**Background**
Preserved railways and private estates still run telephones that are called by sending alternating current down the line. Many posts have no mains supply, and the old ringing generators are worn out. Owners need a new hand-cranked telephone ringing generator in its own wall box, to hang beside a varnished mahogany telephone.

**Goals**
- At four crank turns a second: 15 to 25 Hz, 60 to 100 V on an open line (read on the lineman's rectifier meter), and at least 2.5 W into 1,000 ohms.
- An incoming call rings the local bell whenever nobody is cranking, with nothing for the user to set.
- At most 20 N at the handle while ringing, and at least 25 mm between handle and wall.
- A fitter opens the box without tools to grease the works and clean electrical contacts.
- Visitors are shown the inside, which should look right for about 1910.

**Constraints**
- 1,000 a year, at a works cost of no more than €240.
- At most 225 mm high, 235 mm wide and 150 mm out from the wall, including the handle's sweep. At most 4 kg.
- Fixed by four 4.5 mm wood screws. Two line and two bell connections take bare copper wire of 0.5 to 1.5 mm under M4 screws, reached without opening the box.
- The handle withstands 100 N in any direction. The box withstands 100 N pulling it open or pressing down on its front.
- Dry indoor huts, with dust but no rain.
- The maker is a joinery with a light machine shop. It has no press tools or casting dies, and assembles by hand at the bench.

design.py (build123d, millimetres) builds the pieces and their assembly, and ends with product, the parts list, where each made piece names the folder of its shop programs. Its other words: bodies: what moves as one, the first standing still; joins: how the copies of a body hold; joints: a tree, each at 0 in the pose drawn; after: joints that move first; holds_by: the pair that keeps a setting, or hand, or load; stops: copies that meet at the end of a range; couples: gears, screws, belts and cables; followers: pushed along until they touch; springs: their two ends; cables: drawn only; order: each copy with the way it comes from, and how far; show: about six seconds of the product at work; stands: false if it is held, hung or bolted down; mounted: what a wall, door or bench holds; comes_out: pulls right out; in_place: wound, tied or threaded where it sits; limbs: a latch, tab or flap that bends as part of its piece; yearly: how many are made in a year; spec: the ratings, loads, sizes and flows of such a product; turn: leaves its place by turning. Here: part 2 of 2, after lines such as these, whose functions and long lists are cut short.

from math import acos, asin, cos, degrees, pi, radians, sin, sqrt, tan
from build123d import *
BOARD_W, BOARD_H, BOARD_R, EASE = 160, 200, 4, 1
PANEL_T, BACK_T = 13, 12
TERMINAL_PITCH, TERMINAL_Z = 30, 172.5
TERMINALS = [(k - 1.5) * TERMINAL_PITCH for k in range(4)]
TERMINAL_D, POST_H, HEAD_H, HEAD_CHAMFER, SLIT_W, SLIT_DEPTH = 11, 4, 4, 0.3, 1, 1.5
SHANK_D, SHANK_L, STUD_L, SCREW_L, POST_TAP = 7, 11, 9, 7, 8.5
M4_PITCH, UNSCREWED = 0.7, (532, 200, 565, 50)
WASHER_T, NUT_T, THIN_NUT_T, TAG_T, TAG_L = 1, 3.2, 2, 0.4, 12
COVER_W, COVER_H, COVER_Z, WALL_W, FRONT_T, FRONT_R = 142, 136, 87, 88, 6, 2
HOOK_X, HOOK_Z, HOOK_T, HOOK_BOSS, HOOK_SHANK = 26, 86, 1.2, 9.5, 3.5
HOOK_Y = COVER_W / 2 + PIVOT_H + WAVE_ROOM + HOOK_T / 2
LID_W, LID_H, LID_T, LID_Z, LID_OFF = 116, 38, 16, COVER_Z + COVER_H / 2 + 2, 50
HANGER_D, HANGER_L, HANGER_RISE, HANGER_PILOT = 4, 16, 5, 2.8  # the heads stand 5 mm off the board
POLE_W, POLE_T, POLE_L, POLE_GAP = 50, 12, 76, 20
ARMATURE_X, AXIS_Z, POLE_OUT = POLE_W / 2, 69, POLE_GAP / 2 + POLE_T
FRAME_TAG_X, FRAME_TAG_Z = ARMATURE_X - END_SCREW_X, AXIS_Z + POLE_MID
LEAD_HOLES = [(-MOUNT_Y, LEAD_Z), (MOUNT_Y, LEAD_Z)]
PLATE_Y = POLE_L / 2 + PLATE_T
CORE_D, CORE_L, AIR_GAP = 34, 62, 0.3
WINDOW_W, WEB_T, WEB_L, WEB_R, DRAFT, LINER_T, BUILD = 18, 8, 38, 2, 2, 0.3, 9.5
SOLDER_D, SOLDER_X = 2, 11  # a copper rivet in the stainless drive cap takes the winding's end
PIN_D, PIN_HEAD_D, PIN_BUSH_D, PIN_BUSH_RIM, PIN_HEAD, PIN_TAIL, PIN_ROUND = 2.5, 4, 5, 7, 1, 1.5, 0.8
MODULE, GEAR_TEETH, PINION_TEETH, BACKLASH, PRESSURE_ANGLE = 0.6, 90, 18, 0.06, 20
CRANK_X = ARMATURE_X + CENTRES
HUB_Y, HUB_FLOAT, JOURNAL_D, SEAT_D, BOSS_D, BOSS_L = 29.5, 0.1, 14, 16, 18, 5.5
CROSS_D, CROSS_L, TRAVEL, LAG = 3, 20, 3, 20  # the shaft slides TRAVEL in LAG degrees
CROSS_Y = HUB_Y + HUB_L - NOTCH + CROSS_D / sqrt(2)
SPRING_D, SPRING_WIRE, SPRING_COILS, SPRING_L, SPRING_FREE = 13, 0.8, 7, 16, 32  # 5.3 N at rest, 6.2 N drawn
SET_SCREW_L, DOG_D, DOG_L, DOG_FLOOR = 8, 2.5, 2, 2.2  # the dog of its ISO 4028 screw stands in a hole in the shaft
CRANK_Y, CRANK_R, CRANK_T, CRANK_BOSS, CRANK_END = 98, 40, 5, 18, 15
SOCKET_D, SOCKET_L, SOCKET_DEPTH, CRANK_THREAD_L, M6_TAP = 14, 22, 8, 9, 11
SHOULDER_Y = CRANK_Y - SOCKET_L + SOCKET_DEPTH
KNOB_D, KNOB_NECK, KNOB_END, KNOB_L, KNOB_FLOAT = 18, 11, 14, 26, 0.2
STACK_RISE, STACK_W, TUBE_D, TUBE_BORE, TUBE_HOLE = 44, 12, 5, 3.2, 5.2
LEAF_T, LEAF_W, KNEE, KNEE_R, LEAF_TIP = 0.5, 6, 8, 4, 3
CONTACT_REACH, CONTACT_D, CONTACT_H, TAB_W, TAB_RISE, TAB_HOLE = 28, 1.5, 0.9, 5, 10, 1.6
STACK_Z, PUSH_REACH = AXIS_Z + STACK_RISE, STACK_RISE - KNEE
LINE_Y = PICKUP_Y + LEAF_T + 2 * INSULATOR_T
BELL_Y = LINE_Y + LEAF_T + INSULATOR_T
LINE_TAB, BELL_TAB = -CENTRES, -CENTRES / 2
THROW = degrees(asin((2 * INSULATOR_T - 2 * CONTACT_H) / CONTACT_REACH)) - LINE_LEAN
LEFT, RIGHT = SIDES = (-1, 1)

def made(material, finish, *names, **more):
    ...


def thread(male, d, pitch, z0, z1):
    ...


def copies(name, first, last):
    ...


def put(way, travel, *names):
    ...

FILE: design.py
def locked(way, size, first, screws):
    """Two steps: spring washers, counted on from the first, and then their screws."""
    return put(way, 45, *copies(f"Spring washer {size}", first, first + len(screws) - 1)), put(way, 45, *screws)


def group(name, first, *steps):
    return {"group": name, "steps": [{"put": [first]}, *steps]}


def lead(finish, *points, body="board", d=1.4):
    return {"d": d, "finish": finish, "through": [[body, place, way] for place, way in points]}


PX, NX, PY, NY, PZ, NZ = [1, 0, 0], [-1, 0, 0], [0, 1, 0], [0, -1, 0], [0, 0, 1], [0, 0, -1]

TAG_X, TAG_Z = -PANEL_T - WASHER_T - NUT_T, TERMINAL_Z - TAG_L  # where the leads are soldered to the terminals' tags
HOLE_Y, HOLE_Z = LEAD_HOLES[0]
COIL_END = WEB_L / 2 + BUILD
HOOKS = (("left hook", 1, LEFT), ("right hook", 2, RIGHT))
HOOK_OPEN, HOOK_ROUND, COVER_OFF, FULL_HAND = 60, 340, 160, 100

product = {
    "name": "Telephone ringing magneto in a wall box",
    "yearly": 1000,
    "pieces": {
        **made("mahogany", "mahogany", "Panel", "Top cleat", "Bottom cleat", "Back board", "Left wall", "Right wall", "End wall",
               "Cover front", "Guide", "Slot filler", "Terminal cap"),
        **made("brass C360", "nickel", "Terminal post", threads=[thread(False, 4, M4_PITCH, POST_H, POST_H - POST_TAP),
                                                                 thread(True, 4, M4_PITCH, -SHANK_L, -SHANK_L - STUD_L)]),
        **made("brass C360", "nickel", "Terminal screw", threads=[thread(True, 4, M4_PITCH, 0, -SCREW_L)]),
        **made("brass C360", "nickel", "Hook pivot", "Crank sleeve"),
        **made("brass C360", "brass", "Contact pin", "Pinion", "Gear", "Collar"),
        **made("brass C260", "nickel", "Hook"),
        **made("brass C260", "brass", "Drive plate", "Switch plate", "Stack plate"),
        **made("phosphor bronze", "bronze", "Pickup leaf", "Line leaf", "Bell leaf", flexible=True),
        **made("bearing steel 100Cr6", "black paint", "Magnet"),
        **made("mild steel S235", "zinc steel", "Pole piece", "Clamp strip"),
        **made("structural steel S355", "nickel", "Crank"),
        **made("ductile iron", "blackened steel", "Core"),  # annealed to soft ferrite
        **made("stainless steel 303", "stainless steel", "Drive cap", "Contact cap"),  # not magnetic
        **made("case-hardening steel 16MnCr5", "blackened steel", "Hub"),
        **made("alloy steel 42CrMo4", "nickel", "Crank shaft", threads=[thread(True, 6, 1, SHOULDER_Y, SHOULDER_Y + CRANK_THREAD_L)]),  # tempered as sold
        **made("bolt steel 23MnB4", "nickel", "Crank boss", set=True,
               threads=[thread(False, 6, 1, SHOULDER_Y - CRANK_Y, SHOULDER_Y - CRANK_Y + M6_TAP)]),
        **made("bolt steel 23MnB4", "nickel", "Knob spindle", set=True),
        **made("spring steel", "spring steel", "Return spring"),
        **made("phenolic laminate", "black plastic", "Pin bush", "Shaft tip", "Stack base", "Insulator", "Stack tube",
               "Knob"),
        **{name: {"bought": size} for name, size in {
            "Wood screw": "WOOD 3x20", "Guide screw": "WOOD 3x25", "Nut": "ISO4032 M4", "Lock nut": "ISO4035 M4",
            "Clamp screw": "ISO7045 M4x20", "Mounting screw": "ISO7045 M4x20", "Plate screw": "ISO7045 M4x10",
            "Cap screw": "ISO7045 M3x8", "Pinion screw": "ISO7045 M3x6", "Stack screw": "ISO7045 M3x20", "Pinion washer": "ISO7089 M3",
            "Clip": "DIN6799 10", "Dowel": "ISO2338 3x8"}.items()},
        **{f"Spring washer {size}": {"bought": f"spring lock washer DIN 127 B {size}", "material": "spring steel", "finish": "zinc steel",
                                     "grams": grams} for size, grams in (("M3", 0.1), ("M4", 0.2))},
        **{name: {"bought": f"oil-filled sintered flanged bush ISO 2795 {size}", "material": "sintered bronze", "finish": "bronze", "grams": grams}
           for name, size, grams in (("Bush", "8 x 12 x 6", 3.7), ("Hub bush", "14 x 18 x 10", 8.4))},
        "Set screw": {"bought": "dog-point set screw ISO 4028 M4 x 8", "material": "steel", "finish": "blackened steel", "grams": 0.5,
                      "threads": [thread(True, 4, M4_PITCH, 0, DOG_L - SET_SCREW_L)]},
        "Wave washer": {"bought": "wave spring washer DIN 137 A M4", "material": "spring steel", "finish": "zinc steel", "grams": 0.15},
        "Cross pin": {"bought": "hardened dowel pin ISO 8734 3 x 20", "material": "hardened steel", "finish": "steel", "grams": 1.1},
        "Lock pin": {"bought": "hardened dowel pin ISO 8734 2 x 12", "material": "hardened steel", "finish": "steel", "grams": 0.3},
        "Hanger screw": {"bought": "pan-head wood screw 4 x 16", "material": "steel", "finish": "zinc steel", "grams": 1.7,
                         "threads": [thread(True, HANGER_D, -1.8, -HANGER_RISE, -HANGER_L)]},
        "Contact": {"bought": "RIVET 1.5x0.4", "material": "silver", "finish": "silver"},
        "Solder rivet": {"bought": "RIVET 2x3", "material": "copper", "finish": "copper"},
        "Washer": {"bought": "large washer ISO 7093 M4", "material": "steel", "finish": "zinc steel", "grams": 0.8},
        "Solder tag": {"bought": "solder tag M4", "material": "brass", "finish": "brass", "grams": 0.3},
        "Eyelet": {"bought": "brass eyelet 6 x 0.5 x 12", "material": "brass", "finish": "bronze", "grams": 1},
        "Screw eye": {"bought": "screw eye 2 x 10, eye 5", "material": "steel", "finish": "zinc steel", "grams": 0.7,
                      "threads": [thread(True, 2, -0.9, 0, -10)]},
        "Hook screw": {"bought": "round-head wood screw DIN 96 2.5 x 12", "material": "steel", "finish": "nickel", "grams": 0.6,
                       "threads": [thread(True, 2.5, -1.1, -4, -12)]},
        "Winding": {"bought": "enamelled copper wire 0.16, 3400 turns, 340 ohms", "material": "copper", "finish": "copper", "grams": 72},
        "Liner": {"bought": "varnished cloth tape 0.3", "material": "fabric", "finish": "#c9a24a plastic", "grams": 1},
    },
    "bodies": {
        "board": ["Panel-1"],
        "cover": ["Left wall-1", "Right wall-1", "Cover front-1", *copies("End wall", 1, 2), *copies("Hook pivot", 1, 2),
                  *copies("Wave washer", 1, 2), *copies("Hook screw", 1, 2)],
        **{name: [f"Hook-{k}"] for name, k, _ in HOOKS},
        **{f"terminal {k}": [f"Terminal screw-{k}"] for k in range(1, 5)},
        "terminal cap": ["Terminal cap-1"],
        "wheel": ["Gear-1", "Hub-1", "Clip-1", "Return spring-1"],
        "shaft": ["Crank shaft-1", "Cross pin-1", "Lock pin-1", "Shaft tip-1", "Collar-1", "Set screw-1", "Crank boss-1", "Crank-1", "Knob spindle-1"],
        "knob": ["Knob-1"],
        "armature": ["Core-1", "Liner-1", "Winding-1", "Drive cap-1", "Contact cap-1", *copies("Cap screw", 1, 4), "Pin bush-1",
                     "Contact pin-1", "Solder rivet-1", "Pinion-1", "Pinion washer-1", "Pinion screw-1", *copies("Spring washer M3", 1, 5)],
    },

    "joins": [
        ["Top cleat-1", "Panel-1", "glue"], ["Bottom cleat-1", "Panel-1", "glue"],
        *[[eyelet, "Bottom cleat-1", "press"] for eyelet in copies("Eyelet", 1, 2)],
        *[[piece, "Top cleat-1", "press"] for piece in copies("Eyelet", 3, 4) + copies("Terminal post", 1, 4)],
        *[[end, wall, "glue"] for end in copies("End wall", 1, 2) for wall in ("Left wall-1", "Right wall-1")],
        *[["Cover front-1", wall, "glue"] for wall in ("Left wall-1", "Right wall-1", "End wall-1", "End wall-2")],
        ["Crank sleeve-1", "Slot filler-1", "press"],
        ["Bush-1", "Switch plate-1", "press"], ["Bush-2", "Switch plate-1", "press"],
        ["Bush-3", "Drive plate-1", "press"], ["Hub bush-1", "Drive plate-1", "press"],
        *[[f"Dowel-{k}", f"Pole piece-{2 - k % 2}", "press"] for k in range(1, 9)],
        # the strips, screwed down between the legs, spring each magnet shut on the poles' pads; nothing is slit
        *[[magnet, strip, "clamp"] for magnet in copies("Magnet", 1, 3) for strip in copies("Clamp strip", 1, 2)],
        ["Liner-1", "Core-1", "glue"], ["Winding-1", "Liner-1", "linked"],  # both are wound on, and baked fast in varnish
        ["Pin bush-1", "Contact cap-1", "glue"], ["Shaft tip-1", "Crank shaft-1", "glue"],  # the leaves press both onto their shoulders
        ["Contact pin-1", "Pin bush-1", "press"], ["Gear-1", "Hub-1", "press"],  # knurled
        ["Cross pin-1", "Crank shaft-1", "press"],
        ["Lock pin-1", "Crank shaft-1", "press"], ["Lock pin-1", "Crank boss-1", "press"],
        ["Set screw-1", "Collar-1", "glue"], *[[f"Clamp screw-{k}", f"Pole piece-{(k + 1) // 2}", "glue"] for k in range(1, 5)],  # thread lock
        ["Crank boss-1", "Crank-1", "stake"], ["Knob spindle-1", "Crank-1", "stake"],
    ],
    "joints": [
        {"name": "crank", "type": "hinge", "on": "board", "moves": "wheel", "at": [CRANK_X, PLATE_Y, AXIS_Z], "axis": NY},
        {"name": "notch", "type": "turn-slide", "on": "wheel", "moves": "shaft", "at": [CRANK_X, CROSS_Y, AXIS_Z], "axis": NY,
         "range": {"turn": [-LAG, LAG], "slide": [-TRAVEL, 0]}},
        {"name": "knob", "type": "hinge", "on": "shaft", "moves": "knob", "at": [CRANK_X, CRANK_Y + KNOB_L / 2, AXIS_Z - CRANK_R], "axis": NY},
        {"name": "armature", "type": "hinge", "on": "board", "moves": "armature", "at": [ARMATURE_X, 0, AXIS_Z], "axis": NY},
        {"name": "cover", "type": "slide", "on": "board", "moves": "cover", "at": [0, 0, COVER_Z], "axis": PX, "range": [0, COVER_OFF],
         "comes_out": True, "after": {name: HOOK_OPEN for name, *_ in HOOKS}},
        *[{"name": name, "type": "hinge", "on": "cover", "moves": name, "at": [HOOK_X, s * HOOK_Y, HOOK_Z], "axis": PY,
           "range": [0, HOOK_ROUND], "holds_by": [f"Wave washer-{k}", f"Hook-{k}"]} for name, k, s in HOOKS],
        {"name": "terminal cap", "type": "slide", "on": "board", "moves": "terminal cap", "at": [0, 0, LID_Z], "axis": PZ,
         "range": [0, LID_OFF], "comes_out": True},
        *[{"name": f"terminal {k}", "type": "screw", "on": "board", "moves": f"terminal {k}", "at": [POST_H, y, TERMINAL_Z], "axis": PX,
           "pitch": M4_PITCH, "range": [-a, 360 * SCREW_L / M4_PITCH - a], "comes_out": True,
           "after": {"terminal cap": LID_OFF}}
          for k, (y, a) in enumerate(zip(TERMINALS, UNSCREWED), 1)],
    ],

    # the line leaf bows along its length, which wipes the contacts, and the bell leaf follows it about 0.6 mm
    "limbs": [{"name": "line leaf", "of": "Line leaf-1", "box": [[-LEAF_W, -STACK_RISE - LEAF_W, -2], [LEAF_W, -KNEE, 2]],
               "at": [CRANK_X, -LINE_Y - LEAF_T / 2, STACK_Z - KNEE], "axis": PX, "range": [0, THROW], "with": ["Contact-2"]}],
    "stops": [
        {"joint": "notch.slide", "at": 0, "between": ["Cross pin-1", "Hub-1"]},
        {"joint": "notch.slide", "at": -TRAVEL, "between": ["Collar-1", "Hub-1"]},
        {"joint": "line leaf", "at": 0, "between": ["Contact-2", "Contact-3"]},
        {"joint": "line leaf", "at": THROW, "between": ["Contact-2", "Contact-1"]},
        {"joint": "cover", "at": 0, "between": ["Left wall-1", "Panel-1"]},
        {"joint": "terminal cap", "at": 0, "between": ["Terminal cap-1", "Hanger screw-1"]},
        *[{"joint": name, "at": a, "between": [f"Hook-{k}", f"Screw eye-{k}"]} for name, k, _ in HOOKS for a in (0, HOOK_ROUND)],
        *[{"joint": f"terminal {k}", "at": -a, "between": [f"Terminal screw-{k}", f"Terminal post-{k}"]} for k, a in enumerate(UNSCREWED, 1)],
    ],
    "couples": [{"follows": "armature", "drive": "crank", "ratio": -GEAR_TEETH / PINION_TEETH, "between": ["Pinion-1", "Gear-1"]}],
    "followers": [{"joint": "notch.slide", "between": ["Cross pin-1", "Hub-1"], "toward": 1},
                  {"joint": "line leaf", "between": ["line leaf", "Shaft tip-1"], "toward": 1}],
    "springs": [{"copy": "Return spring-1", "from": ["shaft", [CRANK_X, HUB_Y - SPRING_L, AXIS_Z]], "to": ["wheel", [CRANK_X, HUB_Y, AXIS_Z]]}],
    "cables": [
        # line leaf to the line terminal
        lead("red plastic", ([CRANK_X + LINE_TAB, -LINE_Y, STACK_Z + TAB_RISE], PY), ([4, HOLE_Y - 1, HOLE_Z], NX),
             ([1 - PANEL_T, HOLE_Y - 1, HOLE_Z], NX), ([TAG_X, HOLE_Y - 2, HOLE_Z + 8], PZ), ([TAG_X, HOLE_Y - 2, TAG_Z - 12], PZ),
             ([TAG_X, HOLE_Y - 10, TAG_Z - 6], NY), ([TAG_X, TERMINALS[0], TAG_Z], PZ)),
        # bell leaf to the bell terminal
        lead("green plastic", ([CRANK_X + BELL_TAB, -BELL_Y, STACK_Z + TAB_RISE], PY), ([4, HOLE_Y + 1, HOLE_Z], NX),
             ([1 - PANEL_T, HOLE_Y + 1, HOLE_Z], NX), ([TAG_X, HOLE_Y + 1, HOLE_Z + 8], PZ), ([TAG_X, TERMINALS[1], TAG_Z], PZ)),
        # frame to the bell return, and on to the line return
        lead("black plastic", ([FRAME_TAG_X, -PLATE_Y - 2 * TAG_T, FRAME_TAG_Z + TAG_L], PZ), ([FRAME_TAG_X, -POLE_L / 2, STACK_Z], PY),
             ([4, -HOLE_Y, HOLE_Z], NX), ([1 - PANEL_T, -HOLE_Y, HOLE_Z], NX), ([TAG_X, -HOLE_Y, HOLE_Z + 8], PZ),
             ([TAG_X, TERMINALS[2], TAG_Z], PZ)),
        lead("black plastic", ([TAG_X, TERMINALS[2], TAG_Z], PY), ([TAG_X, TERMINALS[3], TAG_Z], PY)),
        # the winding's ends, soldered to the contact pin and to the drive cap's rivet; the pickup leaf keeps that cap's shoulder
        # rubbing on its bush, which leads on to the frame, as do the journals and gears
        lead("copper", ([ARMATURE_X + 6, 1.5 - COIL_END, AXIS_Z], NY), ([ARMATURE_X + PIN_D / 2, 0.3 - CORE_L / 2, AXIS_Z], NX),
             body="armature", d=0.5),
        lead("copper", ([ARMATURE_X + 6, COIL_END - 1.5, AXIS_Z], PY), ([ARMATURE_X + SOLDER_X, CORE_L / 2 - 1, AXIS_Z], PX),
             body="armature", d=0.5),
    ],
    "order": [
        group("contact end", "Contact cap-1", put(NY, 20, "Pin bush-1"), put(NY, 20, "Contact pin-1")),
        group("drive end", "Drive cap-1", put(PY, 10, "Solder rivet-1")),
        group("armature", "Core-1", {"put": ["Liner-1"], "in_place": "wound"}, {"put": ["Winding-1"], "in_place": "wound"},
              put(NY, 10, "@contact end"), *locked(NY, "M3", 1, copies("Cap screw", 1, 2)),
              put(PY, 10, "@drive end"), *locked(PY, "M3", 3, copies("Cap screw", 3, 4))),
        group("switch plate", "Switch plate-1", put(PY, 10, "Bush-1", "Bush-2")),
        group("drive plate", "Drive plate-1", put(NY, 10, "Bush-3"), put(PY, 15, "Hub bush-1")),
        group("wheel", "Hub-1", put(NY, 30, "Gear-1")),
        group("shaft", "Crank shaft-1", put(PX, 25, "Cross pin-1"), put(NY, 15, "Shaft tip-1")),
        *[group(name, f"{name}-1", put(NY, 10, f"Contact-{k}")) for k, name in enumerate(("Pickup leaf", "Line leaf", "Bell leaf"), 1)],
        group("filler", "Slot filler-1", put(PY, 15, "Crank sleeve-1")),
        *[group(name, f"Pole piece-{k}", put(NY, 10, f"Dowel-{k}", f"Dowel-{k + 2}"), put(PY, 10, f"Dowel-{k + 4}", f"Dowel-{k + 6}"))
          for k, name in enumerate(("lower pole", "upper pole"), 1)],
        group("generator", "@drive plate", put(NY, 15, "@lower pole"), put(NY, 15, "@upper pole"),
              *locked(PY, "M4", 5, copies("Plate screw", 5, 8)), put(NY, 100, "@armature"),
              put(NY, 15, "@switch plate"), put(NY, 10, "Solder tag-5"), *locked(NY, "M4", 1, copies("Plate screw", 1, 4)),
              put(PY, 15, "Pinion-1"), put(PY, 15, "Pinion washer-1"), *locked(PY, "M3", 5, ["Pinion screw-1"]),
              put(PY, 30, "@wheel"), *[put(PX, 45, name) for name in ("Clip-1", "Return spring-1", "Collar-1")],
              put(PY, 110, "@shaft"),  # greased in the hub and the notch
              put(PX, 30, "Set screw-1"), put(NY, 15, "Stack base-1"), put(NY, 15, *copies("Stack tube", 1, 2)),
              *[put(NY, 20, name) for name in ("@Pickup leaf", "Insulator-1", "Insulator-2", "@Line leaf", "Insulator-3", "@Bell leaf", "Insulator-4")],
              put(NY, 20, "Stack plate-1"), *locked(NY, "M3", 6, copies("Stack screw", 1, 2)), put(PX, 90, *copies("Magnet", 1, 3)),
              put(NZ, 10, "Clamp strip-1"), put(NZ, 25, *copies("Clamp screw", 1, 2)),
              put(PZ, 30, "Clamp strip-2"), put(PZ, 45, *copies("Clamp screw", 3, 4)),  # the magnets are now charged, and never taken off again
              put(PY, 55, "@filler")),  # it rides on the shaft until its foot enters the panel
        group("crank", "Crank-1", put(NY, 15, "Crank boss-1"), put(PY, 10, "Knob-1"), put(PY, 45, "Knob spindle-1")),
        group("cover", "Left wall-1", put(PY, 15, *copies("End wall", 1, 2)), put(PY, 15, "Right wall-1"), put(PX, 10, "Cover front-1")),
        {"put": ["Panel-1"]}, put(PZ, 15, "Top cleat-1"), put(NZ, 15, "Bottom cleat-1"),
        put(PX, 25, *copies("Eyelet", 1, 4), *copies("Terminal post", 1, 4)),
        *[put(NX, 15, *copies(name, 1, 4)) for name in ("Washer", "Nut", "Solder tag", "Lock nut")],
        put(PX, 15, *copies("Terminal screw", 1, 4)), put(PX, 25, *copies("Screw eye", 1, 2)),
        put(PX, 25, *copies("Hanger screw", 1, 2)),
        put(PX, 20, *copies("Guide", 1, 2)), put(PX, 30, *copies("Guide screw", 1, 4)),
        put(PX, 30, "@generator"), put(NX, 15, *copies("Washer", 5, 8)), *locked(NX, "M4", 9, copies("Mounting screw", 1, 4)),
        put(NX, 15, "Back board-1"), put(NX, 25, *copies("Wood screw", 1, 4)),
        put(PY, 50, "Wood screw-5"), put(PY, 25, "@crank"), put(PX, 25, "Lock pin-1"),
        put(PX, 100, "@cover"), put(PZ, LID_OFF, "Terminal cap-1"),
        *[step for _, k, s in HOOKS for step in (
            put([0, s, 0], 50, f"Hook pivot-{k}"), put([0, s, 0], 50, f"Wave washer-{k}"),
            {**put([0, s, 0], 50, f"Hook-{k}"), "turn": {"at": [HOOK_X, s * HOOK_Y, HOOK_Z], "axis": PY, "angle": HOOK_OPEN}},
            put([0, s, 0], 60, f"Hook screw-{k}"))],
    ],
    "show": [
        {"move": {"left hook": HOOK_OPEN, "right hook": HOOK_OPEN}, "seconds": 0.6},
        {"move": {"cover": COVER_OFF}, "seconds": 1},
        {"move": {"notch.turn": LAG}, "seconds": 0.4},
        {"move": {"crank": 720}, "seconds": 2.5, "steady": True},
        {"move": {"notch.turn": 0}, "seconds": 0.4},
        {"move": {"cover": 0}, "seconds": 1},
        {"move": {"left hook": 0, "right hook": 0}, "seconds": 0.5},
    ],
    "spec": {"size": [BACK_T + PANEL_T + WALL_W + FRONT_T, None, BOARD_H], "grams": 3220, "mates": [["Terminal post-1", "M4"]],
             "volts": 78, "watts": 3.3,  # its output on an open line and into 1000 ohms, as it has no supply
             "work": [{"drive": "crank", "by": "hand", "out": "armature", "travel": 360 * GEAR_TEETH / PINION_TEETH},
                      {"drive": "notch.turn", "by": "hand", "out": "line leaf", "travel": THROW}],
             # ringing into 1000 ohms takes a mean 6 N at the knob; a shorted line takes 5 N, as the winding chokes its current
             "loads": [{"joint": "crank", "newtons": FULL_HAND},
                       *[{"on": on, "newtons": FULL_HAND, "way": way}
                         for on, way in (("Knob-1", NZ), ("Knob-1", NY), ("Knob-1", PY), ("Cover front-1", NZ), ("Cover front-1", PX))]]},
    "stands": False,
    "mounted": ["Back board-1", "Top cleat-1", "Bottom cleat-1"],
}
